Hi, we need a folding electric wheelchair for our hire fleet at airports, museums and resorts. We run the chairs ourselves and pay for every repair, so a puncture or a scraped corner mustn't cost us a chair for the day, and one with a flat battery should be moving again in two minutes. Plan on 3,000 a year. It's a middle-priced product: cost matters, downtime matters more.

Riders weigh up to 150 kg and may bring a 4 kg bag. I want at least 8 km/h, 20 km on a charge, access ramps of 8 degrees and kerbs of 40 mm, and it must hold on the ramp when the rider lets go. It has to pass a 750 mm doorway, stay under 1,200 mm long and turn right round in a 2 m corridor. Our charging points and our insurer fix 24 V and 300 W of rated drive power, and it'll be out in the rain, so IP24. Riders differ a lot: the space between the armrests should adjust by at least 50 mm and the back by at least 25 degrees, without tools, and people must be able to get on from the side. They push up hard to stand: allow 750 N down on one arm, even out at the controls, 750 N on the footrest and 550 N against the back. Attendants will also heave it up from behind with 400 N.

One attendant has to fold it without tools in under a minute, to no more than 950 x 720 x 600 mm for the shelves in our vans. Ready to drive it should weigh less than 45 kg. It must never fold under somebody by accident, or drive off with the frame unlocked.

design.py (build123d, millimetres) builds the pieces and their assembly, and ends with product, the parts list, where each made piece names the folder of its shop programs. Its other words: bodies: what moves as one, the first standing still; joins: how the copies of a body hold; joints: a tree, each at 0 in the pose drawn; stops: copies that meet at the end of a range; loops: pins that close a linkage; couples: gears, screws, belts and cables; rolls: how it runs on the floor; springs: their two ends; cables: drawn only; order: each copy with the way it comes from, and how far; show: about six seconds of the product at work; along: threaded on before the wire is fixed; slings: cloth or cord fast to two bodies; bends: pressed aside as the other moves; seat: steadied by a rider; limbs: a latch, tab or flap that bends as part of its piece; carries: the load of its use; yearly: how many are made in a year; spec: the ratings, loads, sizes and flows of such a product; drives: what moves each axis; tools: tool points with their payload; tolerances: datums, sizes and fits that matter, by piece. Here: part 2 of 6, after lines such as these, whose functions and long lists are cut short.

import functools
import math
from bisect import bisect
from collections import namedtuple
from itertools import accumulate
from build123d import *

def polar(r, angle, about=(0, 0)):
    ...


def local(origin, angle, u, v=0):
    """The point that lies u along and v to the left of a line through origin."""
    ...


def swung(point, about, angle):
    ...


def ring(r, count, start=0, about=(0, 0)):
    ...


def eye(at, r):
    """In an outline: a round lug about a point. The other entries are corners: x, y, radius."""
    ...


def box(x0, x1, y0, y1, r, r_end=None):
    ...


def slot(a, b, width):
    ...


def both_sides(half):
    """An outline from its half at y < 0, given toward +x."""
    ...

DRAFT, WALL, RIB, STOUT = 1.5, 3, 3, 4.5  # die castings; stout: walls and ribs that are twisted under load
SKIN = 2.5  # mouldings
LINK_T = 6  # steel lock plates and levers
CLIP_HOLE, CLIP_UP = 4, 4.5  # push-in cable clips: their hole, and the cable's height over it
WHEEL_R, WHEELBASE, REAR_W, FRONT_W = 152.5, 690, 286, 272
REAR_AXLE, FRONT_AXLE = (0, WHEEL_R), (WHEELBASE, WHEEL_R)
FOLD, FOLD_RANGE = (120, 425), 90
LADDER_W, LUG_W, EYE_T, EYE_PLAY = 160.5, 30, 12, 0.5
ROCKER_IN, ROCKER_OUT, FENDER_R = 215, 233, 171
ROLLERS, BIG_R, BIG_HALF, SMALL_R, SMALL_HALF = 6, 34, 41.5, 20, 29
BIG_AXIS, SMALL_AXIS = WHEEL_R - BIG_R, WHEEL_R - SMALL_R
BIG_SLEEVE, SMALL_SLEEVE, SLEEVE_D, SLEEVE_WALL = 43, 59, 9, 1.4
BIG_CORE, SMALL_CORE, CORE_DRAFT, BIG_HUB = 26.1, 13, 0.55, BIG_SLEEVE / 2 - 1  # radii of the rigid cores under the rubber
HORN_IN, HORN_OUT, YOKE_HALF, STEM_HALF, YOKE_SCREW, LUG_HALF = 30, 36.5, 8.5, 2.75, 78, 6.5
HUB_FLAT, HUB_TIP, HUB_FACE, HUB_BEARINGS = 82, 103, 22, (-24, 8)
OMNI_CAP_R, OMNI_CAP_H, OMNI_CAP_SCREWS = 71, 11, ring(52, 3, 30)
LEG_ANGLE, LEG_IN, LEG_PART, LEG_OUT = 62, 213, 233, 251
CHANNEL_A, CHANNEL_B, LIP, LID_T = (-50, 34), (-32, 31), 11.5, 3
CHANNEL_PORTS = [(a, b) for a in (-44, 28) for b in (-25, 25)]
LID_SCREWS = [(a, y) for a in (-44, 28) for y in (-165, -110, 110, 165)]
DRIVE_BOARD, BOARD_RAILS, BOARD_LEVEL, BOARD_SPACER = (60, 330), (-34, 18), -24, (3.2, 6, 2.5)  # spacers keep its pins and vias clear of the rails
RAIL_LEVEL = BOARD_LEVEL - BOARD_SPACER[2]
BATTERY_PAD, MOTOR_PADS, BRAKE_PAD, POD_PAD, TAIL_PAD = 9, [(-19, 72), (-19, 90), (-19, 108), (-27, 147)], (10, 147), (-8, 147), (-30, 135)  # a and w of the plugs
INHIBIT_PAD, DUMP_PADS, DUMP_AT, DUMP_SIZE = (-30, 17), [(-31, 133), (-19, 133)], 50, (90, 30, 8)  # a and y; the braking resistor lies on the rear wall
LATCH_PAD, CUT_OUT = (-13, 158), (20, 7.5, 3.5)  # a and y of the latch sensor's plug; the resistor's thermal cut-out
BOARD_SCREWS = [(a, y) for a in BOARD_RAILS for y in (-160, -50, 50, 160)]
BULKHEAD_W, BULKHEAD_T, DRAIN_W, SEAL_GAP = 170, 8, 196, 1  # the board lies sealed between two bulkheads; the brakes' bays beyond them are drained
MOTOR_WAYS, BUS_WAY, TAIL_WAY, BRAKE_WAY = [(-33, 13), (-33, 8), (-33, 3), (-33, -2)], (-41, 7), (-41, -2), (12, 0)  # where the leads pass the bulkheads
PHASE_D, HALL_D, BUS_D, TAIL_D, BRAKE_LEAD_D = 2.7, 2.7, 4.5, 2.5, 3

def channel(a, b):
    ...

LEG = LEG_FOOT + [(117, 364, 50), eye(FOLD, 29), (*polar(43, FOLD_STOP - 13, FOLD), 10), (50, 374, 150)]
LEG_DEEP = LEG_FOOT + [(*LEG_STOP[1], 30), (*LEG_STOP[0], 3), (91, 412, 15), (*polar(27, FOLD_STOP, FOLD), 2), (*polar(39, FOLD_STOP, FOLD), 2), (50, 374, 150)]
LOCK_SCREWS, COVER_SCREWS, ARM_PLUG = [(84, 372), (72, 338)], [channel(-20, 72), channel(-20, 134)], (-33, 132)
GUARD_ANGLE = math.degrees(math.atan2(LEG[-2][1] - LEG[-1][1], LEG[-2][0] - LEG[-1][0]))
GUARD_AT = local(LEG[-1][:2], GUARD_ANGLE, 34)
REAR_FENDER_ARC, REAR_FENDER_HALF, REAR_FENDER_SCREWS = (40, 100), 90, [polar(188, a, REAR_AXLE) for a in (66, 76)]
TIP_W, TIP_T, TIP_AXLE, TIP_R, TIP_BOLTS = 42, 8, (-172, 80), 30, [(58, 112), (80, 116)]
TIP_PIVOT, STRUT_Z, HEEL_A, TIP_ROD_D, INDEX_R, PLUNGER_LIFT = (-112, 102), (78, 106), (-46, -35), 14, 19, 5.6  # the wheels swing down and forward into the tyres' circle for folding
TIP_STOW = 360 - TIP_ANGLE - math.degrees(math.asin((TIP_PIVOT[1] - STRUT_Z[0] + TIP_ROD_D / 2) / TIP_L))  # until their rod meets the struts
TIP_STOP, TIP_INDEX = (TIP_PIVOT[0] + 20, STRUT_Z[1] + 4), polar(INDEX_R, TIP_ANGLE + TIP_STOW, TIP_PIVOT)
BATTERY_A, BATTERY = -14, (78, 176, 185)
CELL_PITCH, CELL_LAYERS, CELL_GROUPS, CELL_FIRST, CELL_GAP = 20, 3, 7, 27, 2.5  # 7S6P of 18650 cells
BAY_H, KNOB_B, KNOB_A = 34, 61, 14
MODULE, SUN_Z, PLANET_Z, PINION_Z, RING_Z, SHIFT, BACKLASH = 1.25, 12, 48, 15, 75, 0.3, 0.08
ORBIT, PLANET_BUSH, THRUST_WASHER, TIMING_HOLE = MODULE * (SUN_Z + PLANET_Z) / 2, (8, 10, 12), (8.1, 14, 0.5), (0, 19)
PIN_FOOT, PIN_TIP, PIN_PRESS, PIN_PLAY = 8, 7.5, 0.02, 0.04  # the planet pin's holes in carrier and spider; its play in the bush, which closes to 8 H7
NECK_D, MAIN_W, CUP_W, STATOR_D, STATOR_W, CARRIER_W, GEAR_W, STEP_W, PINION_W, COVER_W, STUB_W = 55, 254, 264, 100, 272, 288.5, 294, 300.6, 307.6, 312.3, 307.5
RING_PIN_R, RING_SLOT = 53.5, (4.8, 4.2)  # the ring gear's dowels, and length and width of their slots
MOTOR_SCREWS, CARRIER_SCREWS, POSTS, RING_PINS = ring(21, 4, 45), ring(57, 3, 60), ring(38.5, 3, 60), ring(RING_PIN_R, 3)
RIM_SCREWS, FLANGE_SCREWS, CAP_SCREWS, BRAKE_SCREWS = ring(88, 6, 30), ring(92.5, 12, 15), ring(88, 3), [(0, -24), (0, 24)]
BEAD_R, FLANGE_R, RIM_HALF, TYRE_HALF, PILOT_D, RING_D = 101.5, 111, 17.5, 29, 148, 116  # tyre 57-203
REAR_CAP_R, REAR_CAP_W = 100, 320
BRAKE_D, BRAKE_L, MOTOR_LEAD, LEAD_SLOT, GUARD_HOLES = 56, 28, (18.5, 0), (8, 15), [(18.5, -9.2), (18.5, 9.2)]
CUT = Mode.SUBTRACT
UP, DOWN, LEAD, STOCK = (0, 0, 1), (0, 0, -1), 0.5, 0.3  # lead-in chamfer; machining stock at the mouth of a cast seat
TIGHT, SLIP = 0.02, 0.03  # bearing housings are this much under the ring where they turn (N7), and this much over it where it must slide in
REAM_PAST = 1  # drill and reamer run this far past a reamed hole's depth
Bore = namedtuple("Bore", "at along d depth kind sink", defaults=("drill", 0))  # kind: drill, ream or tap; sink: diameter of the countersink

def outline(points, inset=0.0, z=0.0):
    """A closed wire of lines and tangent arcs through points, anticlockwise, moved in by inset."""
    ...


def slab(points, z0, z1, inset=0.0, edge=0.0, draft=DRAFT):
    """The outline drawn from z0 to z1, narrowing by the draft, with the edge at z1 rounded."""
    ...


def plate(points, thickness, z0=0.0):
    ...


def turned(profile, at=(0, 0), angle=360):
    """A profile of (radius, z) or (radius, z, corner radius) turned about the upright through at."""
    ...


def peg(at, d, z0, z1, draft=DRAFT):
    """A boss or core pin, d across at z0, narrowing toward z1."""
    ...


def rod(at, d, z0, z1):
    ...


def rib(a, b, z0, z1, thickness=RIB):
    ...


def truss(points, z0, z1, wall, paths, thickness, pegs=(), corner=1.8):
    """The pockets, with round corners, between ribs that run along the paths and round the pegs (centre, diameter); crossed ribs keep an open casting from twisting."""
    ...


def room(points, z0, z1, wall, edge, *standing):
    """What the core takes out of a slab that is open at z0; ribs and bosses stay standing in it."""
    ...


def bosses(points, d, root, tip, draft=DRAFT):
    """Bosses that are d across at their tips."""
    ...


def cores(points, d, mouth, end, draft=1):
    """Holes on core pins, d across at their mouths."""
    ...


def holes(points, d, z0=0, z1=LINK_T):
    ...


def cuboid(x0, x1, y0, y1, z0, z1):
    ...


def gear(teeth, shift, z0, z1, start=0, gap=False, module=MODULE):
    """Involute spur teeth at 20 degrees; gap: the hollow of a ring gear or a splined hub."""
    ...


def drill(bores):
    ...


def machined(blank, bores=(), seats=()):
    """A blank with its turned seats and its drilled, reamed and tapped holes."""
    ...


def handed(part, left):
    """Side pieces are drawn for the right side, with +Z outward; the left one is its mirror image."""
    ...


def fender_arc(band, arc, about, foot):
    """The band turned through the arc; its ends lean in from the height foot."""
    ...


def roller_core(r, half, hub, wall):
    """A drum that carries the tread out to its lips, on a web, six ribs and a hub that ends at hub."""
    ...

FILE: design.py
def make_small_roller_core():
    return roller_core(SMALL_CORE, SMALL_HALF, SMALL_HALF, 2)


def make_roller_sleeve(length):
    with BuildPart() as sleeve:
        Cylinder(SLEEVE_D / 2, length)
        Cylinder(SLEEVE_D / 2 - SLEEVE_WALL, length, mode=CUT)
    return sleeve.part


BIG_PIN, LUG_FACE, PIN_ANGLE = 60, BIG_SLEEVE / 2 + 0.3, 180 / ROLLERS
SMALL_PIN = 85  # its ends stand in the cups of the large rollers
LUG_DEEP = BIG_PIN / 2 + 0.3 - LUG_FACE


def on_pin(t, out=0):
    """In the yoke: t from the large roller's middle along its pin, and out from it toward the tread."""
    return local(polar(BIG_AXIS, -PIN_ANGLE), 90 - PIN_ANGLE, t, -out)


def lug_core(way, start=44):
    """A short lead, cored within the slanted hole, takes the bulk out of the lug."""
    return peg((0, 0), 3.2 + 2 * (start - 36) * math.tan(math.radians(DRAFT)), start, 36).moved(Pos(on_pin(LUG_FACE)[0] + 0.9, 0) * Rot(-90 * way, 0, 0))


@functools.cache
def yoke_casting():
    """The horns carry the small roller's pin; a lug behind each, square to a large roller, takes the end of its pin."""
    top, base = SMALL_AXIS + 6.5, SMALL_AXIS - SMALL_R - 1.2
    fork = both_sides([(*on_pin(LUG_FACE, -9.2), 3), (*on_pin(LUG_FACE, LUG_HALF), 2), (on_pin(BIG_PIN / 2, LUG_HALF)[0], -HORN_OUT, 2), (top, -HORN_OUT, 2), (top, -HORN_IN, 2), (base, -HORN_IN, 2)])
    with BuildPart() as yoke:
        for way in (1, -1):
            add(slab(fork, 0, way * YOKE_HALF))
            add(slab(box(YOKE_SCREW - 9, 108, -8, 8, 2), 0, way * STEM_HALF))
        add([lug_core(way) for way in (1, -1)], mode=CUT)
        holes([(YOKE_SCREW, 0)], 6.4, -STEM_HALF, STEM_HALF)
    return yoke.part


YOKE_BORES = [Bore((SMALL_AXIS, HORN_OUT, 0), (0, -1, 0), 6, 2 * HORN_OUT + 1, "ream")] + [
    Bore((x, way * y, 0), (dx, way * dy, 0), 6, LUG_DEEP - REAM_PAST, "ream", 6.6) for (x, y), (dx, dy) in [(on_pin(LUG_FACE), polar(1, 90 - PIN_ANGLE))] for way in (1, -1)]


def make_yoke():
    return machined(yoke_casting(), YOKE_BORES)


HUB_RIM_END, HUB_END = -12, HUB_BEARINGS[1] + 9


def hub_slots():
    """Six slots in the rim, which take the stems of the yokes."""
    return [slab(box(YOKE_SCREW - 9.5, 110, -8.6, 8.6, 1), HUB_RIM_END, STEM_HALF).moved(Rot(0, 0, 60 * k)) for k in range(ROLLERS)]


@functools.cache
def omni_hub_casting():
    corner, tips = HUB_FLAT / math.cos(math.radians(30)), ring(YOKE_SCREW, ROLLERS)
    hexagon = [(*at, 8) for at in ring(corner, ROLLERS)]
    star = [p for k in range(ROLLERS) for p in ((*local((0, 0), 60 * k, corner - 7, -13.3), 20), (*polar(HUB_TIP + 3, 60 * k), 4), (*local((0, 0), 60 * k, corner - 7, 13.3), 20))]
    floor, low = HUB_FACE - WALL, HUB_BEARINGS[0]
    with BuildPart() as hub:
        add(slab(star, floor, HUB_FACE, edge=1))
        add(slab(hexagon, floor, HUB_RIM_END))
        add(slab(hexagon, HUB_RIM_END, floor, inset=WALL + 0.3).cut(*[rib((0, 0), at, floor + 1, HUB_RIM_END + 2) for at in tips]).solids(), mode=CUT)
        add(hub_slots(), mode=CUT)
        add(bosses([(0, 0)], 38, floor, low) + bosses(tips, 13, floor, STEM_HALF))
        cores(tips, 4.7, STEM_HALF, floor)
        cores(OMNI_CAP_SCREWS, 3.5, floor, HUB_FACE)
        cores([(0, 0)], 32 - 2 * STOCK, low, low + 9)
        cores([(0, 0)], 32 - 2 * STOCK, HUB_FACE, HUB_BEARINGS[1])
        cores([(0, 0)], 29, low + 9, HUB_BEARINGS[1], 0.6)
    return hub.part


OMNI_HUB_BORES = [Bore((*at, STEM_HALF), UP, 6, 12, "tap") for at in ring(YOKE_SCREW, ROLLERS)]
OMNI_HUB_SEATS = [(32 - TIGHT, HUB_BEARINGS[0], HUB_BEARINGS[0] + 9), (32 - TIGHT, HUB_FACE, HUB_BEARINGS[1])]  # bearings 6002


def make_omni_hub():
    return machined(omni_hub_casting(), OMNI_HUB_BORES, OMNI_HUB_SEATS)


def wheel_cap(r, top, height, screws, foot, pilot):
    """A dished cover with six petals sunk into its face, which run out at its edge; its bosses reach down to foot."""
    petal = [eye((0.58 * r, 0), 0.16 * r), (1.1 * r, -0.22 * r, 2), (1.1 * r, 0.22 * r, 2)]
    rim, turns = top - height, [Rot(0, 0, math.degrees(math.atan2(screws[0][1], screws[0][0])) + 30 + 60 * k) for k in range(6)]
    with BuildPart() as cap:
        add(turned([(0, top), (r - 2, top, 3), (r, rim), (r - SKIN, rim), (r - 2 - SKIN + 0.3, top - SKIN, 1), (0, top - SKIN)]))
        add([slab(petal, top - 2, top - SKIN - 2, inset=-1.2, draft=12).intersect(rod((0, 0), 2 * r - 6, rim, top)).solids()[0].moved(turn) for turn in turns])
        add([slab(petal, top, top - 2.2, draft=12).moved(turn) for turn in turns], mode=CUT)
        add(bosses(screws, 7, top - 1.5, foot, 0.6))
        cores(screws, pilot, foot, max(top - 3, foot + 1) if top - foot < 14 else foot + 12, 0.5)
        if top - foot >= 14:
            cores(screws, pilot - 0.2, foot + 12, top - 3, 0.5)
    return cap.part


def make_omni_cap():
    return wheel_cap(OMNI_CAP_R, HUB_FACE + OMNI_CAP_H, OMNI_CAP_H, OMNI_CAP_SCREWS, HUB_FACE, 2.4)


AXLE_HEAD, AXLE_SHOULDER, AXLE_END = FRONT_W + HUB_END, ROCKER_IN + 1, ROCKER_IN - 20
AXLE_R, AXLE_NECK, AXLE_HEAD_R, AXLE_HEAD_T = 7.49, 5.43, 10, 4
AXLE_KEY, AXLE_KEY_DEEP = 5, 6  # a hex socket in the tip holds the axle while its nut is turned


def make_front_axle():
    with BuildPart() as axle:
        add(turned([(0, AXLE_END), (4.6, AXLE_END), (6, AXLE_END + 1.4), (6, AXLE_SHOULDER), (AXLE_NECK, AXLE_SHOULDER), (AXLE_NECK, AXLE_SHOULDER + 1), (AXLE_R, AXLE_SHOULDER + 4.85), (AXLE_R, AXLE_HEAD),
                    (AXLE_HEAD_R, AXLE_HEAD), (AXLE_HEAD_R, AXLE_HEAD + AXLE_HEAD_T), (0, AXLE_HEAD + AXLE_HEAD_T)]))
        add(hexagon(AXLE_KEY, AXLE_END, AXLE_END + AXLE_KEY_DEEP), mode=CUT)
    return axle.part


def spacer(outer, bore, length):
    with BuildPart() as tube:
        add(turned([(bore / 2, 0), (outer / 2 - LEAD, 0), (outer / 2, LEAD), (outer / 2, length - LEAD), (outer / 2 - LEAD, length), (bore / 2, length)]))
    return tube.part


HUB_SPACER = (19.5, 15.2, HUB_BEARINGS[1] - HUB_BEARINGS[0] - 9)


def make_hub_spacer():
    return spacer(*HUB_SPACER)


# ================================================================ rear frame
def on_axle(points):
    """Points of the hub motor, whose X runs up the leg, in the side view."""
    return [local(REAR_AXLE, LEG_ANGLE, *p) for p in points]


LEG_FLOOR, MOTOR_SEAT, LEG_PORT_SEAT = LEG_OUT - WALL, LEG_OUT - 6, LEG_IN + 4.5
LEG_PORTS = [channel(*p) for p in CHANNEL_PORTS]
GUARD_SCREWS, GUARD_W = (-18, 18), 227
HEAD_WALL, HEAD_WEB, HEAD_HUB_D = 5.5, 6, 21  # the leg's head takes the pull of the fold's pivot and the thrust of its stop
HEAD_WEBS = [[(122, 423), (103, 395)], [FOLD, (92, 413)], [(116, 431), (93, 432.5)]]  # a tie and a brace from the pivot, and a strut to the stop
LOCK_WEBS = [(97, 403), *LOCK_SCREWS, channel(-34, 173)]  # one rib carries the pivot's tie on through the lock plate's bosses
STOP_BLOCK, STOP_CORE = [(62, 402, 1), (100, 414, 1), (100, 440, 1), (62, 440, 1)], [(73.5, 410.5, 2), (88, 415, 2), (88.5, 426, 2), (82, 428, 2)]  # a closed cell stands under the stop face


def leg_relief():
    """Under the stop face the leg's rim is left out."""
    return slab([(111.9, 337, 1), (130, 337, 1), (136, 384, 1), (105.2, 386, 1)], LEG_PART, LEG_FLOOR)


@functools.cache
def leg_casting():
    head = [(91.8, 412.4, 14), (103.8, 398.6, 4), (108.5, 378, 1), (122, 380, 1), eye(FOLD, 25.5), (85.5, 442, 3), (82.6, 435.6, 1), (94.7, 432.5, 1)]
    webs = [rib(channel(-62, b), channel(42, b), LEG_OUT, LEG_IN + 9) for b in (48, 96, 172)] + [rib(channel(-6, 48), channel(-6, 172), LEG_OUT, LEG_IN + 12)]
    webs += [rib(a, b, LEG_OUT, LEG_IN + 9, STOUT) for a, b in zip(LOCK_WEBS, LOCK_WEBS[1:])] + [slab(STOP_BLOCK, LEG_OUT, LEG_IN - 1, draft=1)]
    pads = [slab([(*channel(*p[:2]), p[2]) for p in box(*sorted((a - math.copysign(9, a), a + math.copysign(20, a))), b - (20 if b < 0 else 9), b + 9, 8.4)], LEG_OUT, LEG_IN - 1, draft=1) for a, b in CHANNEL_PORTS]
    small = COVER_SCREWS + on_axle(BRAKE_SCREWS)
    with BuildPart() as leg:
        add(slab(LEG, LEG_PART, LEG_OUT, edge=5))
        add(slab(LEG_DEEP, LEG_PART, LEG_IN, inset=0.001))
        add(slab(LEG_DEEP, LEG_IN, LEG_FLOOR, inset=WALL).cut(*webs, *pads).solids(), mode=CUT)
        add([*truss(head, LEG_PART, LEG_OUT - HEAD_WALL, 0, HEAD_WEBS, HEAD_WEB, [(FOLD, HEAD_HUB_D)]), leg_relief(), slab(STOP_CORE, LEG_IN, LEG_OUT - HEAD_WALL, draft=1)], mode=CUT)
        floor = LEG_OUT - 2
        add(bosses([FOLD], 20, floor, LEG_PART - 0.5) + bosses(LOCK_SCREWS, 14, floor, LEG_IN) + bosses([REAR_AXLE], 54, floor, MOTOR_SEAT))
        add(bosses(small, 8.6, floor, LEG_IN, 1) + bosses(REAR_FENDER_SCREWS, 9, floor, LEG_OUT - 9))
        cores([FOLD], 6.4, LEG_PART - 0.5, LEG_FLOOR)
        cores(LOCK_SCREWS, 6.4, LEG_IN, LEG_IN + 20)
        cores(LOCK_SCREWS, 5.5, LEG_IN + 20, LEG_FLOOR)
        cores(small, 3.1, LEG_IN, LEG_IN + 12, 0.5)
        cores(small, 5.8, LEG_OUT, LEG_IN + 12)
        cores(REAR_FENDER_SCREWS, 3.9, LEG_OUT - 9, LEG_OUT)
        cores(LEG_PORTS, 13, LEG_OUT, LEG_PORT_SEAT)
        cores(LEG_PORTS, 6.8, LEG_IN, LEG_PORT_SEAT)
        cores(on_axle(MOTOR_SCREWS), 6.8, MOTOR_SEAT, LEG_OUT)
        add(slab(slot(*on_axle([(MOTOR_LEAD[0], way * (LEAD_SLOT[1] - LEAD_SLOT[0]) / 2) for way in (1, -1)]), LEAD_SLOT[0]), MOTOR_SEAT, LEG_OUT, draft=1), mode=CUT)  # passes the motor's plug and terminals
        cores([REAR_AXLE], 23.6, MOTOR_SEAT, LEG_OUT)
    return leg.part


LEG_BORES = [Bore((*FOLD, LEG_PART - 0.5), UP, 8, 11.5, "tap"), Bore((*REAR_AXLE, LEG_OUT), DOWN, 24, 7, "ream", 25), *[Bore((*at, LEG_IN), UP, 8, 16, "tap") for at in LOCK_SCREWS],
             *[Bore((*at, LEG_IN), UP, 4, 13.5, "tap") for at in COVER_SCREWS + on_axle(BRAKE_SCREWS)], *[Bore((*at, LEG_OUT), DOWN, 5, 11, "tap") for at in REAR_FENDER_SCREWS],
             *[Bore((*local(GUARD_AT, GUARD_ANGLE, u), GUARD_W + 4), (*polar(1, GUARD_ANGLE - 90), 0), d, 8) for u, d in ((GUARD_SCREWS[0], 2.8), (GUARD_SCREWS[1], 2.8))]]


def make_leg(left=False):
    return handed(machined(leg_casting(), LEG_BORES), left)


def make_leg_cover():
    with BuildPart() as cover:
        add(plate([(*channel(-56, 39), 4), (*channel(36, 39), 4), (91, 295, 100), (96, 310, 4), (26, 322, 4)], 1.5))
        holes(COVER_SCREWS, 4.5, 0, 1.5)
        holes([channel(*ARM_PLUG)], CLIP_HOLE, 0, 1.5)
    return cover.part


GUARD, GUARD_H, GUARD_SEAT = box(-33, 33, -16, 16, 8), 23, 2.5


def make_leg_guard():
    """Covers the pinch point behind the fold pivot."""
    spots = [(u, 0) for u in GUARD_SCREWS]
    with BuildPart() as guard:
        add(slab(GUARD, 0, GUARD_H, edge=4, draft=7))
        add(slab(GUARD, 0, GUARD_H - SKIN, inset=SKIN, edge=1.5, draft=7), mode=CUT)
        add(bosses(spots, 10.4, GUARD_H - 1, 0, 1))
        cores(spots, 7.6, GUARD_H, GUARD_SEAT)
        cores(spots, 3.8, 0, GUARD_SEAT)
    return guard.part


def make_bumper():
    """Its stem fills the well of the guard's upper screw. Rocked back, the folded chair lands on it before its weight has passed the rear axle, and rights itself."""
    with BuildPart() as bumper:
        add(turned([(0, -10), (3.2, -10), (3.8, -9), (3.9, 0), (9, 0), (8, 18, 4), (0, 18)]))
    return bumper.part


def rear_fender_band(parting):
    w = LEG_OUT
    if parting:
        return [(0, 200), (280, 200), (280, w + 0.1), (177.6, w + 0.1), (174.1, w + 32, 90), (162, w + 63), (0, w + 63)]
    return [(177.5, w), (174, w + 32, 90), (161.5, w + 64, 0.8), (164, w + 64.5, 0.8), (176.5, w + 32.5, 92), (180, w)]


def make_rear_fender(left=False):
    with BuildPart() as fender:
        add(fender_arc(rear_fender_band(False), REAR_FENDER_ARC, REAR_AXLE, LEG_OUT))
        add(plate(both_sides([(LEG_OUT - 1, -REAR_FENDER_HALF - 2, 0), (LEG_OUT + 66, 7 - REAR_FENDER_HALF, 34)]), 200).moved(Pos(*REAR_AXLE) * Rot(0, 0, sum(REAR_FENDER_ARC) / 2 + 180) * Rot(0, -90, 0)), mode=Mode.INTERSECT)  # round corners
        add(turned([(178.5, LEG_OUT), (197, LEG_OUT), (197, LEG_OUT + SKIN, 1), (178.5, LEG_OUT + SKIN)], angle=20).moved(Pos(*REAR_AXLE) * Rot(0, 0, 61)))
        holes(REAR_FENDER_SCREWS, 5.5, LEG_OUT, LEG_OUT + SKIN)
    return handed(fender.part, left)


def channel_outline():
    """Its two outer corners at the front, then the inside from the front lip round to the rear one, then the two at the rear."""
    (a0, a1), (b0, b1) = CHANNEL_A, CHANNEL_B
    floor, shelf = b0 + WALL, 19.5
    rails = [p for a in reversed(BOARD_RAILS) for p in ((a + 3.5, floor, 0.5), (a + 3.5, RAIL_LEVEL, 0.5), (a - 3.5, RAIL_LEVEL, 0.5), (a - 3.5, floor, 0.5))][2:-2]
    right = [(a1, b0, 3), (a1, b1, 1), (a1 - LIP, b1, 1), (a1 - LIP, shelf, 3), (a1 - WALL, shelf, 1.5), (a1 - WALL, -shelf, 1.5), (a1 - LIP, -shelf, 2), (a1 - LIP, RAIL_LEVEL, 0.5)]
    return right + rails + [(a0 + a1 - a, b, r) for a, b, r in reversed(right)]


@functools.cache
def channel_section():
    with BuildSketch() as shape:
        add(Face(outline(channel_outline())))
        with Locations(*CHANNEL_PORTS):
            Circle(2.5, mode=CUT)
    return shape.face()


TIP_SCREWS, DUMP_SCREWS = [(b, y) for b in (-12, 12) for y in (-20, 20)], [DUMP_AT + way * (DUMP_SIZE[0] / 2 - 8) for way in (1, -1)]
KEEPER_SCREWS = [(12, -60), (12, 60)]  # they keep the nut plate in place while the anti-tip's bracket is off
CHANNEL_BORES = [*[Bore((*at, way * LEG_IN), (0, 0, -way), 6, 18, "tap") for at in CHANNEL_PORTS for way in (1, -1)], *[Bore((a, CHANNEL_B[1], y), (0, -1, 0), 2.8, 13) for a, y in LID_SCREWS],
                 *[Bore((a, RAIL_LEVEL, y), (0, -1, 0), 3, 7, "tap") for a, y in BOARD_SCREWS], *[Bore((CHANNEL_A[1], b, y), (-1, 0, 0), 6.6, 4) for b, y in TIP_SCREWS + KEEPER_SCREWS],
                 *[Bore((CHANNEL_A[0], 0, -y), (1, 0, 0), 4.5, 4) for y in DUMP_SCREWS], *[Bore((BOARD_RAILS[1] - 7, CHANNEL_B[0], way * DRAIN_W), (0, 1, 0), 5, 4) for way in (1, -1)]]


def make_axle_channel():
    with BuildPart() as beam:
        extrude(channel_section(), LEG_IN, both=True)
        drill(CHANNEL_BORES)
    return beam.part


def make_bulkhead():
    """It presses on the channel all round and grips each lead; the slits by which the leads go in are left out"""
    rim = [(a, b - 0.3 * (b == CHANNEL_B[1]), r) for a, b, r in reversed(channel_outline()[2:-2])]
    with BuildPart() as wall:
        add(slab(rim, 0, BULKHEAD_T, inset=-0.3, draft=1))
        for points, d in ((MOTOR_WAYS, PHASE_D), ([BUS_WAY], BUS_D), ([TAIL_WAY], TAIL_D), ([BRAKE_WAY], BRAKE_LEAD_D)):
            holes(points, d, 0, BULKHEAD_T)
    return wall.part


LID_SEAL = box(*CHANNEL_A, -BULKHEAD_W - BULKHEAD_T, BULKHEAD_W + BULKHEAD_T, 1), box(CHANNEL_A[0] + LIP + 1, CHANNEL_A[1] - LIP - 1, -BULKHEAD_W, BULKHEAD_W, 2)
STANDOFF_D = 6.6


def make_lid_seal():
    with BuildPart() as gasket:
        add(plate(LID_SEAL[0], SEAL_T))
        add(plate(LID_SEAL[1], SEAL_T), mode=CUT)
        holes(LID_SCREWS, STANDOFF_D + 0.4, 0, SEAL_T)
    return gasket.part


def make_braking_resistor():
    """Z = 0 lies on the wall."""
    long, wide, high = DUMP_SIZE
    with BuildPart() as resistor:
        add(plate(box(-wide / 2, wide / 2, -long / 2, long / 2, 2), high))
        holes([(0, y - DUMP_AT) for y in DUMP_SCREWS], 4, 0, high)
    return resistor.part


def make_thermal_cut_out():
    """It lies on the middle of the resistor's upper edge, in series with it."""
    with BuildPart() as switch:
        add(plate(box(-CUT_OUT[1] / 2, CUT_OUT[1] / 2, -CUT_OUT[0] / 2, CUT_OUT[0] / 2, 1), CUT_OUT[2]))
    return switch.part


GAP_PAD = (14, 64, BOARD_LEVEL - CHANNEL_B[0] - WALL + 0.5)


def make_gap_pad():
    """It leads a bridge's heat into the channel's floor."""
    with BuildPart() as pad:
        Box(*GAP_PAD, align=(Align.CENTER, Align.CENTER, Align.MIN))
    return pad.part


LID_FOOT, LEVER_W = CHANNEL_B[1] + SEAL_GAP, LEG_IN - 22
LID_TOP = LID_FOOT + LID_T
BAY = box(BATTERY_A - BATTERY[0] / 2 - 0.4, BATTERY_A + BATTERY[0] / 2 + 0.4, -BATTERY[1] / 2 - 0.4, BATTERY[1] / 2 + 0.4, 6)
PLUG, KNOB_THREAD = (12, 30), 12
WINDOW_ROOM = 0.15  # all round a bought unit that is bedded in a moulded window
PLUG_A = SEAL_GAP / 2 + PLUG[0] / 2 - 1  # the plug lies in the front half of the case, flush with its rim
PLUG_HIGH, SOCKET_DEEP, SOCKET_EAR, EAR_T = 9, 9, 22, 2.5  # the socket hangs on two screws, and a wall in the case backs the plug
SOCKET_SCREWS, EAR_SEAT = [(BATTERY_A + PLUG_A, way * SOCKET_EAR) for way in (1, -1)], LID_FOOT - SOCKET_DEEP + EAR_T
BAY_SIDE = BATTERY[1] / 2 + 0.8 + KNOB_THREAD
KNOB_NUT, KNOB_NUT_SEAT = (10, 5.2), BAY_SIDE - 3  # ISO 4032 M6, dropped into a pocket


def window_for(size, x, corner):
    half_x, half_y = (length / 2 + WINDOW_ROOM for length in size)
    return box(x - half_x, x + half_x, -half_y, half_y, corner)


def nut_pocket(way, play):
    return box(BATTERY_A + KNOB_A - KNOB_NUT[0] / 2 - play, BATTERY_A + KNOB_A + KNOB_NUT[0] / 2 + play, *sorted((way * KNOB_NUT_SEAT, way * (KNOB_NUT_SEAT - KNOB_NUT[1] - 2 * play))), 0.5)

@functools.cache
def bay_moulding():
    with BuildPart() as bay:
        add(slab(box(-59, CHANNEL_A[1], 0.5 - LEG_IN, LEG_IN - 0.5, 3), LID_FOOT, LID_TOP, edge=1))
        add(bosses(LID_SCREWS, STANDOFF_D, LID_FOOT, CHANNEL_B[1]))  # they limit the seal's squeeze
        add(slab(BAY, LID_TOP, LID_TOP + BAY_H, inset=-4.6, draft=0.6))
        add([slab(box(BATTERY_A + KNOB_A - 8.5, BATTERY_A + KNOB_A + 8.5, *sorted((way * (BAY_SIDE - 10), way * (BAY_SIDE + 0.2))), 3), LID_TOP, LID_TOP + BAY_H - 0.5, draft=0.6) for way in (1, -1)])
        add(slab(BAY, LID_TOP + BAY_H, LID_TOP, inset=-0.6, draft=0.6), mode=CUT)
        for way in (1, -1):
            add([slab(nut_pocket(way, 0.1), LID_TOP + BAY_H, KNOB_B - 5.8, inset=-0.15, draft=0.6), slab(nut_pocket(way, 0.1), LID_FOOT, KNOB_B - 8.5, draft=0.6)], mode=CUT)
        holes(LID_SCREWS, 3.9, CHANNEL_B[1], LID_TOP)
        add(bosses(SOCKET_SCREWS, 8, LID_FOOT, EAR_SEAT))
        cores(SOCKET_SCREWS, 2.9, EAR_SEAT, EAR_SEAT + 8, 0.5)
        add(plate(window_for(PLUG, BATTERY_A + PLUG_A, 1), LID_T, LID_FOOT), mode=CUT)
        add([plate(slot((0, way * (LEVER_W - 8)), (0, way * (LEVER_W + 2)), 12), LID_T, LID_FOOT) for way in (1, -1)], mode=CUT)  # brake release levers
    return bay.part


BAY_BORES = [Bore((BATTERY_A + KNOB_A, way * (BAY_SIDE + 0.2), KNOB_B), (0, -way, 0), 6.5, KNOB_THREAD + 1) for way in (1, -1)] + [
    Bore((BAY[1][0] + 4.6, y, LID_TOP + 3), (-1, 0, 0), 6, 5) for y in (-75, 0, 75)]  # drains along the cup's lowest edge, 16 below the contacts


def make_battery_bay():
    return machined(bay_moulding(), BAY_BORES)


TIP_SHEET, TIP_BEND = 3, 3
TIP_CHEEK = [(CHANNEL_A[1] + TIP_SHEET + TIP_BEND, -26, 0), (69, -26, 10), (105, 2, 10), (94, 24, 10), (CHANNEL_A[1] + TIP_SHEET + TIP_BEND, 24, 0)]
TIP_HOLES = [swung((x, z - WHEEL_R), (0, 0), 90 - LEG_ANGLE) for x, z in TIP_BOLTS]


def make_tip_bracket():
    """A U of sheet on the front wall of the axle channel, drawn in its a and b."""
    a, outer = CHANNEL_A[1], TIP_SHEET + TIP_BEND
    with BuildPart() as bracket:
        u = [(a, -TIP_W, outer), (a + outer + 1, -TIP_W, 0), (a + outer + 1, TIP_SHEET - TIP_W, 0), (a + TIP_SHEET, TIP_SHEET - TIP_W, TIP_BEND)]
        add(plate(both_sides(u), 50, -24).moved(Rot(90, 0, 0)))
        for z in (-TIP_W, TIP_W - TIP_SHEET):
            add(plate(TIP_CHEEK, TIP_SHEET, z))
        holes(TIP_HOLES, 9, -TIP_W, TIP_W)
        add([rod((y, b), 6.6, -a - TIP_SHEET, -a).moved(Rot(0, -90, 0)) for b, y in TIP_SCREWS], mode=CUT)
    return bracket.part


NUT_PLATE = both_sides([(-17.5, -32, 3), (5, -32, 3), (5, -67, 3), (17.5, -67, 3)])
NUT_PLATE_BORES = [Bore((*at, LINK_T), DOWN, 6, 9, "tap") for at in TIP_SCREWS + KEEPER_SCREWS]


def make_nut_plate():
    """Spreads the pull of the anti-tip's bracket over the channel's wall."""
    return machined(plate(NUT_PLATE, LINK_T), NUT_PLATE_BORES)


@functools.cache
def tip_strut_blank():
    """Its heel stands under the channel's rear wall, so that the bracket on the front wall takes no moment."""
    (low, high), pitch = STRUT_Z, 22
    heel = [(-40, high, 6), *[(*channel(a, CHANNEL_B[0]), 1) for a in reversed(HEEL_A)], (-78, high, 6)]
    with BuildPart() as strut:
        add(plate([eye(TIP_PIVOT, 11), (-96, low, 20), (34, low, 16), (54, 99, 10), eye(TIP_BOLTS[1], 12), (44, 123, 14), (24, high, 10), *heel, (TIP_PIVOT[0] + 13, high, 2)], TIP_T))
        for k in range(4):
            x, z, up = 14 - pitch * k, (low + high) / 2, (-1) ** k
            add(plate([(x - 16.5 * up, z - 10 * up, 1.5), (x + 16.5 * up, z - 10 * up, 1.5), (x, z + 11 * up, 2.5)], TIP_T), mode=CUT)
        holes(TIP_BOLTS, 9, 0, TIP_T)
    return strut.part


TIP_STRUT_BORES = [Bore((*TIP_PIVOT, TIP_T), DOWN, 10, TIP_T + 1, "ream"), Bore((*TIP_INDEX, TIP_T), DOWN, 6, TIP_T + 2, "tap")]
STRUT_IN = TIP_W - TIP_SHEET - TIP_T
TIP_ARM_W = STRUT_IN + TIP_T + 0.25


def make_tip_strut():
    return machined(tip_strut_blank(), TIP_STRUT_BORES)


@functools.cache
def tip_arm_blank():
    with BuildPart() as arm:
        add(plate([eye(TIP_AXLE, 9), eye(TIP_INDEX, 8), eye(TIP_STOP, 8), eye(TIP_PIVOT, 11.5)], LINK_T))
        holes([TIP_AXLE], 8.2)
    return arm.part


TIP_ARM_BORES = [Bore((*at, LINK_T), DOWN, d, 7, "ream") for at, d in ((TIP_PIVOT, 10), (TIP_STOP, 8))] + [Bore((*at, LINK_T), DOWN, 4.2, 7) for at in (TIP_INDEX, swung(TIP_INDEX, TIP_PIVOT, -TIP_STOW))]


def make_tip_arm():
    """The pin in its tail lands on the strut and takes the tipping load; the plunger only keeps it out or stowed."""
    return machined(tip_arm_blank(), TIP_ARM_BORES)


def tie_bores(half, thread=6):
    return [Bore((0, 0, way * half), (0, 0, -way), thread, 2 * thread, "tap", thread + 0.6) for way in (1, -1)]


TIP_ROD_BORES = tie_bores(TIP_ARM_W, 8)


def make_tip_rod():
    return machined(rod((0, 0), TIP_ROD_D, -TIP_ARM_W, TIP_ARM_W), TIP_ROD_BORES)


def make_plunger_body():
    """Z = 0 is the face that it is screwed down on."""
    with BuildPart() as sleeve:
        add(turned([(2.03, -TIP_T), (3, -TIP_T), (3, 0), (5, 0), (5, 16), (2.03, 16), (2.03, 4 + PLUNGER_LIFT), (3.03, 4 + PLUNGER_LIFT), (3.03, 1), (2.03, 1)]))
    return sleeve.part


def make_plunger_pin():
    with BuildPart() as pin:
        add(turned([(0, -TIP_T - 5), (1.5, -TIP_T - 5), (2, -TIP_T - 4.5), (2, 1), (3, 1), (3, 4), (2, 4), (2, 16), (5, 16), (9, 20), (9, 26, 2), (0, 26)]))
    return pin.part


def make_tip_wheel():
    half = [(5.1, 0), (5.2, EYE_T / 2), (8.5, EYE_T / 2), (8.8, 2, 1), (TIP_R - 4.4, 2, 1), (TIP_R - 4, EYE_T / 2 - 0.3), (TIP_R - 0.2, EYE_T / 2 - 0.3, 2.5), (TIP_R, 0)]
    with BuildPart() as wheel:
        add(turned(half + [(r, -z, *rest) for r, z, *rest in reversed(half[1:-1])]))
    return wheel.part


# ================================================================ hub motor
ROTOR_BEARING_W, LEAD_BED, LEAD_TOP = CUP_W - 1.5, CUP_W + 1.7, CUP_W + 4.4
PRELOAD_WASHER, PRELOAD_GAP = (15.6, 18.6, 0.25), 1.2  # the 6800 floats on it, and it holds the rotor against the 6900 with 25 N
PRELOAD_W = ROTOR_BEARING_W - PRELOAD_GAP
LEAD_GUARD, GUARD_T, GUARD_HOLE = both_sides([(13, -13, 3), (24, -13, 3), (31, -8, 2)]), 1, 3.2


def lead_way():
    """The leads bend out through the floor and lie potted in a channel under the rotor."""
    way = [(14.6, CUP_W - 1), (22, CUP_W - 1), (22, CUP_W + 0.9), (24, LEAD_BED), (35, LEAD_BED), (39, LEAD_TOP), (14.6, LEAD_TOP)]
    return plate([(*p, 0) for p in way], 12, -6).moved(Rot(90, 0, 0))


@functools.cache
def motor_housing_casting():
    neck, bore, top = NECK_D / 2 + STOCK, STATOR_D / 2 - STOCK, CARRIER_W
    with BuildPart() as housing:
        add(turned([(7.8, LEG_OUT - 4), (12.3, LEG_OUT - 4), (12.4, LEG_OUT), (13.4, LEG_OUT), (13.8, CUP_W), (23.3, CUP_W), (23.7, LEG_OUT), (neck, LEG_OUT), (neck + 0.25, MAIN_W + 9), (30, MAIN_W + 9), (30.1, CUP_W),
                    (bore + 3.4, CUP_W, 3), (bore + 4, top), (bore, top), (bore - 0.3, STATOR_W), (48.3, STATOR_W), (48.1, CUP_W + 3.5, 1), (9.2, CUP_W + 3.5), (9.1, PRELOAD_W), (8.1, PRELOAD_W)]))
        add(bosses(MOTOR_SCREWS, 9.6, CUP_W + 1, LEG_OUT) + bosses(CARRIER_SCREWS, 8, top, CUP_W + 9))
        cores(MOTOR_SCREWS, 4.7, LEG_OUT, CUP_W + 3.5)
        cores(CARRIER_SCREWS, 3.1, top, CUP_W + 9)
        add(slab([(p[0], p[1] * 0.95, p[2]) for p in LEAD_GUARD], CUP_W + 3.5, LEAD_TOP))
        add(lead_way(), mode=CUT)
    return housing.part


MOTOR_HOUSING_SEATS = [(STATOR_D + 0.06, CARRIER_W, STATOR_W), (19 + SLIP, CUP_W + 3.5, PRELOAD_W), (NECK_D - 0.02, LEG_OUT, MAIN_W + 9, False), (23.96, LEG_OUT - 4, LEG_OUT, False)]  # stator, 6800, 6811, pilot
MOTOR_HOUSING_BORES = [Bore((*at, LEG_OUT), UP, 6, 19, "tap") for at in MOTOR_SCREWS] + [Bore((*at, CARRIER_W), DOWN, 4, 10, "tap") for at in CARRIER_SCREWS] + [
    Bore((*at, LEAD_TOP), DOWN, 3, 6, "tap") for at in GUARD_HOLES]


def make_motor_housing():
    return machined(motor_housing_casting(), MOTOR_HOUSING_BORES, MOTOR_HOUSING_SEATS)


def make_lead_guard():
    """Clamps the leads in their channel, 2.6 clear of the rotor."""
    with BuildPart() as guard:
        add(plate(LEAD_GUARD, GUARD_T))
        holes(GUARD_HOLES, GUARD_HOLE, 0, GUARD_T)
    return guard.part


def make_preload_washer(waves=3, squeeze=0.2):
    """Its crests are drawn a little into the bearing; free, they stand 1 higher."""
    bore, outer, thickness = PRELOAD_WASHER
    rise, count = (PRELOAD_GAP + squeeze - thickness) / 2, 12 * waves
    rims = [Edge.make_spline([(*at, rise * (1 - math.cos(math.tau * waves * k / count))) for k, at in enumerate(ring(d / 2, count))], periodic=True) for d in (bore, outer)]
    with BuildPart() as washer:
        add(Solid.extrude(Face.make_surface_from_curves(*rims), (0, 0, thickness)))
    return washer.part


def make_stator():
    """Twelve wound teeth in a ring of laminations."""
    with BuildPart() as stator:
        add(rod((0, 0), STATOR_D, STATOR_W, STATOR_W + 11))
        holes([(0, 0)], 62, STATOR_W, STATOR_W + 11)
        add([slab(box(33, 46, -8, 8, 3), STATOR_W - 3.5, STATOR_W + 14.5, draft=0).moved(Rot(0, 0, 15 + 30 * k)) for k in range(12)])
    return stator.part


CARRIER_BEARING_W = GEAR_W - 7.5


def make_rotor():
    low, high = ROTOR_BEARING_W + 5, CARRIER_BEARING_W
    with BuildPart() as rotor:
        add(turned([(JOURNAL_R + 0.02, low), (6.4, low), (6.4, STATOR_W + 3), (24, STATOR_W + 3), (24, STATOR_W), (30.5, STATOR_W), (30.5, STATOR_W + 11), (24, STATOR_W + 11), (24, STATOR_W + 8), (6.4, STATOR_W + 8), (6.4, high), (JOURNAL_R + 0.02, high)]))
    return rotor.part


SHAFT_END, SHAFT_FLAT, JOURNAL_R, BRAKE_STEP, SUN_TIP = LEG_IN - 14, 3, 5.005, LEG_IN + 1, MODULE * (SUN_Z / 2 + 1 + SHIFT)
ROTOR_SHAFT_PROFILE = [(3.5, SHAFT_END), (3.98, SHAFT_END + LEAD), (3.98, BRAKE_STEP), (4.9, BRAKE_STEP + 1), (4.9, ROTOR_BEARING_W - 2), (JOURNAL_R, ROTOR_BEARING_W - 1), (JOURNAL_R, GEAR_W - 1.5), (6.1, GEAR_W - 1.5),
                       (6.1, GEAR_W + 0.3), (SUN_TIP, GEAR_W + 0.3), (SUN_TIP, STEP_W + 0.3)]


def make_rotor_shaft():
    with BuildPart() as shaft:
        add(turned([(0, SHAFT_END + 2.5), (1.44, SHAFT_END), *ROTOR_SHAFT_PROFILE[:-2], (0, GEAR_W + 0.3)]))
        add(gear(SUN_Z, SHIFT, GEAR_W + 0.3, STEP_W + 0.3))
        add(cuboid(SHAFT_FLAT, 6, -6, 6, SHAFT_END, BRAKE_STEP - 1), mode=CUT)
    return shaft.part


@functools.cache
def carrier_casting():
    shape = [p for k in range(3) for p in (eye(CARRIER_SCREWS[k], 5.5), *[(*polar(55, 60 + 120 * k + a), 30) for a in (15, 37.5, 60, 82.5, 105)])]
    with BuildPart() as carrier:
        add(slab(shape, CARRIER_W, GEAR_W))
        add(turned([(47.5, CARRIER_W), (47.6, CARRIER_W - 1.5), (50.25, CARRIER_W - 1.5), (50.3, CARRIER_W)]))
        add(peg((0, 0), 27, CARRIER_W, CARRIER_BEARING_W))
        cores([(0, 0)], 22 - 2 * STOCK, CARRIER_BEARING_W, GEAR_W - 1.5)
        cores([(0, 0)], 19.3, GEAR_W - 1.5, GEAR_W)
        cores(CARRIER_SCREWS, 4.6, CARRIER_W, GEAR_W)
    return carrier.part


CARRIER_SEATS = [(22 + SLIP, CARRIER_BEARING_W, GEAR_W - 1.5), (STATOR_D, CARRIER_W - 1.5, CARRIER_W, False)]  # 6900, pilot
# A 3 mm pin through each planet's timing hole into the carrier's holds it in phase while it is meshed with the sun
CARRIER_BORES = [Bore((*at, GEAR_W), DOWN, PIN_FOOT, 7, "ream", PIN_FOOT + 0.6) for at in ring(ORBIT, 3)] + [Bore((*at, GEAR_W), DOWN, 4, 8, "tap") for at in POSTS] + [
    Bore((*local((0, 0), 120 * k, ORBIT + TIMING_HOLE[0], TIMING_HOLE[1]), GEAR_W), DOWN, 3, 6) for k in range(3)]


def make_planet_carrier():
    return machined(carrier_casting(), CARRIER_BORES, CARRIER_SEATS)


PLANET_LEVELS, PLANET_BORE = (GEAR_W + THRUST_WASHER[2] + 0.1, STEP_W, PINION_W), PLANET_BUSH[1]


def make_planet(bore=PLANET_BORE):
    low, step, high = PLANET_LEVELS
    with BuildPart() as planet:
        add(gear(PLANET_Z, -SHIFT, low, step, 180 / PLANET_Z))
        add(gear(PINION_Z, SHIFT, step, high))
        holes([(0, 0)], bore, low, high)
        holes(ring(19, 6), 11, low, step)
        holes([TIMING_HOLE], 3.1, low, step)
    return planet.part


RING_W, RING_FIT = STEP_W + 0.6, RING_D + 0.08


def make_ring_gear(outer=RING_FIT):
    """Its seat in the cover centres it; the dowels only key it, and stand in radial slots."""
    with BuildPart() as wheel:
        add(rod((0, 0), outer, RING_W, PINION_W))
        add(gear(RING_Z, SHIFT, RING_W, PINION_W, gap=True), mode=CUT)
        with BuildSketch(Plane.XY.offset(RING_W)):
            with PolarLocations(RING_PIN_R, len(RING_PINS)):
                SlotOverall(*RING_SLOT)
        extrude(amount=PINION_W - RING_W, mode=CUT)
    return wheel.part


SPIDER_W, SPIDER_TOP, POST_SEAT = PINION_W + THRUST_WASHER[2] + 0.2, COVER_W - 0.5, GEAR_W + 8
SHIM = (15.1, 19, 0.3)  # chosen from 0.1 to 0.6, so that the wheel floats 0.2 between its bearings' shoulders
STUB_SHOULDER, STUB_TIP = STUB_W - SHIM[2] - 0.2, STUB_W + 6.5


@functools.cache
def spider_casting():
    """The carrier's second plate: it holds the outer ends of the planet pins, which dowel its stub to the motor's axis."""
    shape, floor = [p for pin, post in zip(ring(ORBIT, 3), POSTS) for p in (eye(pin, 7), eye(post, 6.7))], STEP_W + 1
    with BuildPart() as spider:
        add(slab(shape, SPIDER_W, SPIDER_TOP))
        add(bosses([(0, 0)], 44, SPIDER_W, floor) + bosses(POSTS, 12.2, SPIDER_W, GEAR_W - STOCK))
        cores([(0, 0)], 37.6, SPIDER_TOP, floor + 4.4, DRAFT)
        add(bosses([(0, 0)], 18.5, floor + 4, STUB_SHOULDER) + bosses([(0, 0)], 15 + 2 * STOCK, STUB_SHOULDER, STUB_TIP))
        cores([(0, 0)], 8, floor, STUB_TIP)
        cores(POSTS, 7.8, SPIDER_TOP, POST_SEAT)
        cores(POSTS, 4.7, GEAR_W - STOCK, POST_SEAT)
    return spider.part


SPIDER_SEATS = [(14.98, STUB_TIP, STUB_SHOULDER, False)]  # 6902, free to slide
# Carrier and spider are screwed together, centred by pilot and stub, and their pin holes drilled and reamed in line; they stay a pair, numbered at one foot
SPIDER_BORES = [Bore((*at, SPIDER_W), UP, PIN_TIP, 4.5, "ream", PIN_TIP + 0.7) for at in ring(ORBIT, 3)]


def make_stub_spider():
    with BuildPart() as spider:
        add(machined(spider_casting(), SPIDER_BORES, SPIDER_SEATS))
        holes([(0, 0)], STATOR_D, GEAR_W - STOCK, GEAR_W)  # the feet are faced
    return spider.part


PLANET_PIN = [(PIN_FOOT + PIN_PRESS, CARRIER_W - LEAD, GEAR_W), (PLANET_BUSH[0] - PIN_PLAY, GEAR_W, SPIDER_W), (PIN_TIP + PIN_PRESS, SPIDER_W, SPIDER_TOP)]  # diameter, from, to


def make_planet_pin():
    """Tight in carrier and spider; its tip is smaller, so that the bush passes over it."""
    (foot, low), *steps, (tip, high) = [(d / 2, z) for d, *ends in PLANET_PIN for z in ends]
    with BuildPart() as pin:
        add(turned([(0, low), (foot - LEAD, low), (foot, low + LEAD), *steps, (tip, high - LEAD), (tip - LEAD, high), (0, high)]))
    return pin.part


WEB_T, SEAL_R, RIM_END, LUG_T = 3.5, 77.5, REAR_W + RIM_HALF, 5


def rim_half(way, flange=True):
    """Web, bead seat and flange of half the rim, from the joint face round to the web's other side."""
    w = lambda d: REAR_W + way * d
    end = [(BEAD_R, w(RIM_HALF), 1), (FLANGE_R, w(RIM_HALF)), (FLANGE_R - 0.1, w(RIM_HALF + 3.5), 1.5), (BEAD_R - 2.7, w(RIM_HALF + 3.5), 2)] if flange else [(BEAD_R, w(RIM_HALF)), (BEAD_R - 2.8, w(RIM_HALF))]
    return [(BEAD_R - 0.4, w(0)), *end, (BEAD_R - 3.3, w(WEB_T), 1.5)]


VALVE_ANGLE, VALVE_R, VALVE_D, VALVE_SINK = 60, 88, 7, 4.5


def valve_notch():
    """The valve lies in a notch of the rim, and points inward through the web."""
    return slab(slot(polar(VALVE_R, VALVE_ANGLE), polar(BEAD_R + 4, VALVE_ANGLE), VALVE_D + 2), REAR_W, REAR_W - 2 * VALVE_SINK)


def valve_way():
    """A slot through the cover's web and seat, by which the valve comes out with the tyre."""
    return slab(slot(polar(VALVE_R, VALVE_ANGLE), polar(BEAD_R + 4, VALVE_ANGLE), VALVE_D + 3), RIM_END, REAR_W)


@functools.cache
def hub_shell_casting():
    pilot, bore, low = PILOT_D / 2 - STOCK, 36 - STOCK, MAIN_W - 2
    with BuildPart() as shell:
        add(turned([(33.5, low), (pilot + 1, low, 5), (pilot + 3, REAR_W - WEB_T, 1.5), *reversed(rim_half(-1)), (SEAL_R + 1.1, REAR_W), (SEAL_R + 1, REAR_W - 1.15), (SEAL_R - 1, REAR_W - 1.15), (SEAL_R - 1.1, REAR_W),
                    (pilot, REAR_W), (pilot - 0.1, REAR_W - 3.5), (pilot - 0.8, REAR_W - 3.5), (pilot - 2, low + WALL, 2), (40, low + WALL, 1.5), (39.7, MAIN_W + 9), (bore, MAIN_W + 9), (bore - 0.2, MAIN_W), (33.55, MAIN_W)]))
        add([rib(polar(pilot + 3, a), polar(BEAD_R - 3, a), REAR_W - 3, REAR_W - 15) for a in range(15, 360, 30)])
        cores(RIM_SCREWS, 5.6, REAR_W - WEB_T, REAR_W)
        cores(CAP_SCREWS, 4, REAR_W - WEB_T, REAR_W)
        add(valve_notch(), mode=CUT)
    return shell.part


HUB_SHELL_SEATS = [(PILOT_D, REAR_W, REAR_W - 3.5), (72 - TIGHT, MAIN_W + 9, MAIN_W)]  # pilot, 6811


def make_hub_shell():
    return machined(hub_shell_casting(), seats=HUB_SHELL_SEATS)


@functools.cache
def hub_cover_casting():
    pilot, ring_r, top = PILOT_D / 2 + STOCK, RING_D / 2 - STOCK, COVER_W + WALL
    with BuildPart() as cover:
        add(turned([(0, STUB_W + 7.6), (12, STUB_W + 7.6), (12.1, STUB_W + 7), (13.55, STUB_W + 7), (13.7, STUB_W), (17.5, STUB_W), (17.7, COVER_W, 1), (ring_r - 1.7, COVER_W), (ring_r - 1.6, PINION_W),
                    (ring_r - 0.2, PINION_W), (ring_r, RING_W), (ring_r + 3.5, RING_W), (ring_r + 3.8, COVER_W, 1),
                    (pilot - 4, COVER_W, 2), (pilot - 3, REAR_W - 3), (pilot, REAR_W - 3), (pilot + 0.1, REAR_W), *rim_half(1, False), (pilot + 0.2, REAR_W + WEB_T, 1.5), (pilot - 0.8, top, 5), (19, top), (17, REAR_CAP_W - SKIN - 0.2), (0, REAR_CAP_W - SKIN - 0.2)]))
        add(bosses(RIM_SCREWS, 10, REAR_W + 2, REAR_W + 12) + bosses(RING_PINS, 8, COVER_W + 1, PINION_W))
        add([slab(slot(at, polar(BEAD_R - 5.6, math.degrees(math.atan2(at[1], at[0]))), 8.8), REAR_W + 2, RIM_END + 3.5 - LUG_T, draft=1) for at in FLANGE_SCREWS])
        add(valve_way(), mode=CUT)
        cores(FLANGE_SCREWS, 3.1, RIM_END + 3.5 - LUG_T, REAR_W + WEB_T, 0.5)
        cores(RIM_SCREWS, 3.9, REAR_W, REAR_W + 12)
        cores(CAP_SCREWS, 4, REAR_W, REAR_W + WEB_T)
    return cover.part


HUB_COVER_SEATS = [(PILOT_D - 0.05, REAR_W - 3, REAR_W, False), (RING_D, RING_W, PINION_W), (28 - TIGHT, STUB_W, STUB_W + 7)]  # pilot, ring gear, 6902
RING_PIN_SEAT = 4 - TIGHT  # only this press holds the ring gear's dowels
HUB_COVER_BORES = [Bore((*at, REAR_W), UP, 5, 14, "tap") for at in RIM_SCREWS] + [Bore((*at, COVER_W + WALL), DOWN, RING_PIN_SEAT, 8.2, "ream") for at in RING_PINS] + [
    Bore((*at, RIM_END + 3.5 - LUG_T), DOWN, 4, 9, "tap") for at in FLANGE_SCREWS]


def make_hub_cover():
    return machined(hub_cover_casting(), HUB_COVER_BORES, HUB_COVER_SEATS)


def make_rim_ring():
    """The rim's outer flange: with it off, tyre and tube slide from the seat, and the gear case stays shut. Its tongue closes the valve's way."""
    top, pilot = RIM_END + 3.5, BEAD_R - 3
    with BuildPart() as flange:
        add(turned([(pilot - 3.2, top - LUG_T), (pilot - 0.1, top - LUG_T), (pilot, RIM_END), (FLANGE_R, RIM_END), (FLANGE_R - 0.1, top, 1.5), (pilot - 3.05, top)]))
        add([slab(slot(at, polar(pilot - 4.6, math.degrees(math.atan2(at[1], at[0]))), 8.8), top - LUG_T, top, draft=1) for at in FLANGE_SCREWS])
        add(slab(box(pilot - 0.6, BEAD_R - 0.1, -4.4, 4.4, 1), RIM_END, REAR_W + 0.5, draft=1).moved(Rot(0, 0, VALVE_ANGLE)))
        cores(FLANGE_SCREWS, 4.7, top, top - LUG_T)
    return flange.part


def make_rear_cap():
    return wheel_cap(REAR_CAP_R, REAR_CAP_W, REAR_CAP_W - REAR_W - RIM_HALF - 4, CAP_SCREWS, REAR_W + WEB_T, 2.9)


def make_tyre():
    """Pneumatic tyre 57-203 with its tube, grooved round the crown and across both shoulders."""
    half = [(BEAD_R, RIM_HALF - 1), (BEAD_R + 1, RIM_HALF), (FLANGE_R + 0.2, RIM_HALF), (FLANGE_R + 1, RIM_HALF + 6, 2), (127, TYRE_HALF + 2, 22), (WHEEL_R - 3, TYRE_HALF - 5, 11),
            (WHEEL_R - 0.6, 8.5), (WHEEL_R - 3, 8), (WHEEL_R - 3, 6), (WHEEL_R, 5.5)]
    with BuildPart() as tyre:
        add(turned(half + [(r, -z, *rest) for r, z, *rest in reversed(half)]))
        add([turned(box(133, 135.5, *sorted((way * (TYRE_HALF - 3), way * (TYRE_HALF + 0.6))), 0.8)) for way in (1, -1)])  # the rib between sidewall and tread
        add(rod((0, 0), VALVE_D, VALVE_R, BEAD_R + 2).moved(Pos(0, 0, -VALVE_SINK) * Rot(0, 0, VALVE_ANGLE) * Rot(0, 90, 0)))
        add(rod(polar(VALVE_R, VALVE_ANGLE), VALVE_D + 0.7, -26, -0.5))  # bent Schrader valve
        add(turned(box(BEAD_R + 3, WHEEL_R - 6.5, -21, 21, 19)), mode=CUT)
        groove = plate([(137, 30, 0), (138, 26.5, 0), (146, 21.5, 0), (149.3, 12, 0), (156, 12, 0), (156, 30, 0)], 3.4, -1.7)
        add([groove.moved(Rot(0, 0, 6 * k) * Rot(90 * way, 0, 0)) for k in range(60) for way in (1, -1)], mode=CUT)
    return tyre.part


def make_brake():
    """Spring-applied brake with its release lever; Z = 0 is its mounting face."""
    with BuildPart() as brake:
        add(rod((0, 0), BRAKE_D, 0, BRAKE_L))
        add(turned([(0, 0), (7.1, 0), (7.1, 3.8), (19.2, 3.8), (19.2, 8.2), (7.1, 8.2), (7.1, 16), (0, 16)]), mode=CUT)
        holes(BRAKE_SCREWS, 4.3, 0, BRAKE_L)
        add(turned([(0, 26), (2.5, 26), (2.5, 62), (5, 64), (5, 84, 3), (0, 84)]).moved(Pos(0, 0, LEG_IN - LEVER_W) * Rot(0, 90, 0)))
    return brake.part


def make_brake_disc():
    with BuildPart() as disc:
        add(turned([(0, 1), (7, 1), (7, 4), (19, 4), (19, 8), (7, 8), (7, 13), (0, 13)]))
        add(rod((0, 0), 8, 0, 14).cut(cuboid(SHAFT_FLAT + 0.02, 5, -5, 5, 0, 14)), mode=CUT)
    return disc.part


def make_drive_board():
    a = sum(BOARD_RAILS) / 2
    with BuildPart() as board:
        add(plate(box(a - DRIVE_BOARD[0] / 2, a + DRIVE_BOARD[0] / 2, -DRIVE_BOARD[1] / 2, DRIVE_BOARD[1] / 2, 0), 1.6))
        holes(BOARD_SCREWS, 3.2, 0, 1.6)
        for way in (1, -1):
            holes([(a, way * w) for a, w in ((BATTERY_A, BATTERY_PAD), *MOTOR_PADS[:3])] + DUMP_PADS, 3.2, 0, 1.6)  # screw terminals
    return board.part


# ================================================================ battery; the case is drawn with X across the chair, Y up and Z through its thickness
CASE = box(-BATTERY[1] / 2, BATTERY[1] / 2, 0, BATTERY[2], 15)
CASE_SCREWS, CASE_HALF, CASE_SEAT = [(x, y) for x in (-76, 76) for y in (16, BATTERY[2] - 16)], BATTERY[0] / 2, 4
HOLDER_T, HOLDER_X = 4, [way * x for way in (1, -1) for x in (CELL_GAP + 6, CELL_GAP + 59)]
CELL_ROWS = [CELL_FIRST + CELL_PITCH * k for k in range(CELL_GROUPS)]
CELL_COLUMNS = [CELL_PITCH * (k - 1) for k in range(CELL_LAYERS)]
HOLDER_Y = (CELL_ROWS[0] - 12, CELL_ROWS[-1] + 12)
SEAL_T = 1.5  # sponge tape round the rim, and a sponge washer round each screw, squeezed to SEAL_GAP
KNOB_Y, CHARGE_AT = KNOB_B - LID_TOP, (0, 167.5)


def plug_notch():
    return slab(box(-PLUG[1] / 2 + 1, PLUG[1] / 2 - 1, -5, 6, 1), SEAL_GAP / 2, PLUG_A + PLUG[0] / 2 - 0.95, inset=-0.14, draft=0.6)


def plug_backing():
    """A wall behind the plug, with webs beside the plug to the case's bottom, and gussets toward the cell holders."""
    half, rim, seat = PLUG[1] / 2 + 2, SEAL_GAP / 2, PLUG_A + PLUG[0] / 2 + 1
    walls = [(box(-half, half, PLUG_HIGH - 0.15, PLUG_HIGH + 2.25, 0.6), rim)]
    walls += [(box(x - 1.1, x + 1.1, y0, y1, 0.6), top) for x in HOLDER_X[::2] for y0, y1, top in ((0, PLUG_HIGH + 1, seat), (PLUG_HIGH + 1, HOLDER_Y[0] - 0.1, rim + 1))]
    return [slab(shape, CASE_HALF, top, draft=0.6) for shape, top in walls]


@functools.cache
def case_moulding(front):
    """The bosses meet, and leave the rims a gap for the seal."""
    with BuildPart() as case:
        add(slab(CASE, SEAL_GAP / 2, CASE_HALF, edge=10))
        guides = [rib((x + way * 2.9, HOLDER_Y[0] - 0.6), (x + way * 2.9, HOLDER_Y[1] + 0.6), CASE_HALF, CASE_HALF - 6, 1.6) for x in HOLDER_X for way in (1, -1)]
        ends = [rib((-67, y), (67, y), CASE_HALF, CASE_HALF - 11, 1.8) for y in (HOLDER_Y[0] - 0.9, HOLDER_Y[1] + 0.9)]
        grooves = [box(*sorted((way * 83, way * 95)), KNOB_Y - 2.8, KNOB_Y + 2.8, 1) for way in (1, -1) if front]  # for the pins of the locking knobs
        add(room(CASE, SEAL_GAP / 2, CASE_HALF, SKIN, 10, *guides, *ends, *plug_backing() * front, *[slab(groove, CASE_HALF, KNOB_A - 3 - SKIN, inset=-SKIN, draft=0.6) for groove in grooves]), mode=CUT)
        for groove in grooves:
            add(slab(groove, CASE_HALF, KNOB_A - 3, draft=0.6), mode=CUT)
        add(plug_notch() if front else rod(CHARGE_AT, 8.2, CASE_HALF - SKIN, CASE_HALF), mode=CUT)
        add(bosses(CASE_SCREWS, 8 if front else 10.4, CASE_HALF - 1.5, 0, 0.6))
        if front:
            cores(CASE_SCREWS, 2.9, 0, 13, 0.5)
            cores(CASE_SCREWS, 4.4, CASE_HALF, 15, 0.6)
        else:
            cores(CASE_SCREWS, 7.6, CASE_HALF, CASE_SEAT, 0.6)
            cores(CASE_SCREWS, 3.9, 0, CASE_SEAT, 0.6)
            cores(CASE_SCREWS, 6.4, 0, SEAL_GAP)
    return case.part


def make_battery_front():
    return case_moulding(True)


def make_battery_rear():
    return case_moulding(False)
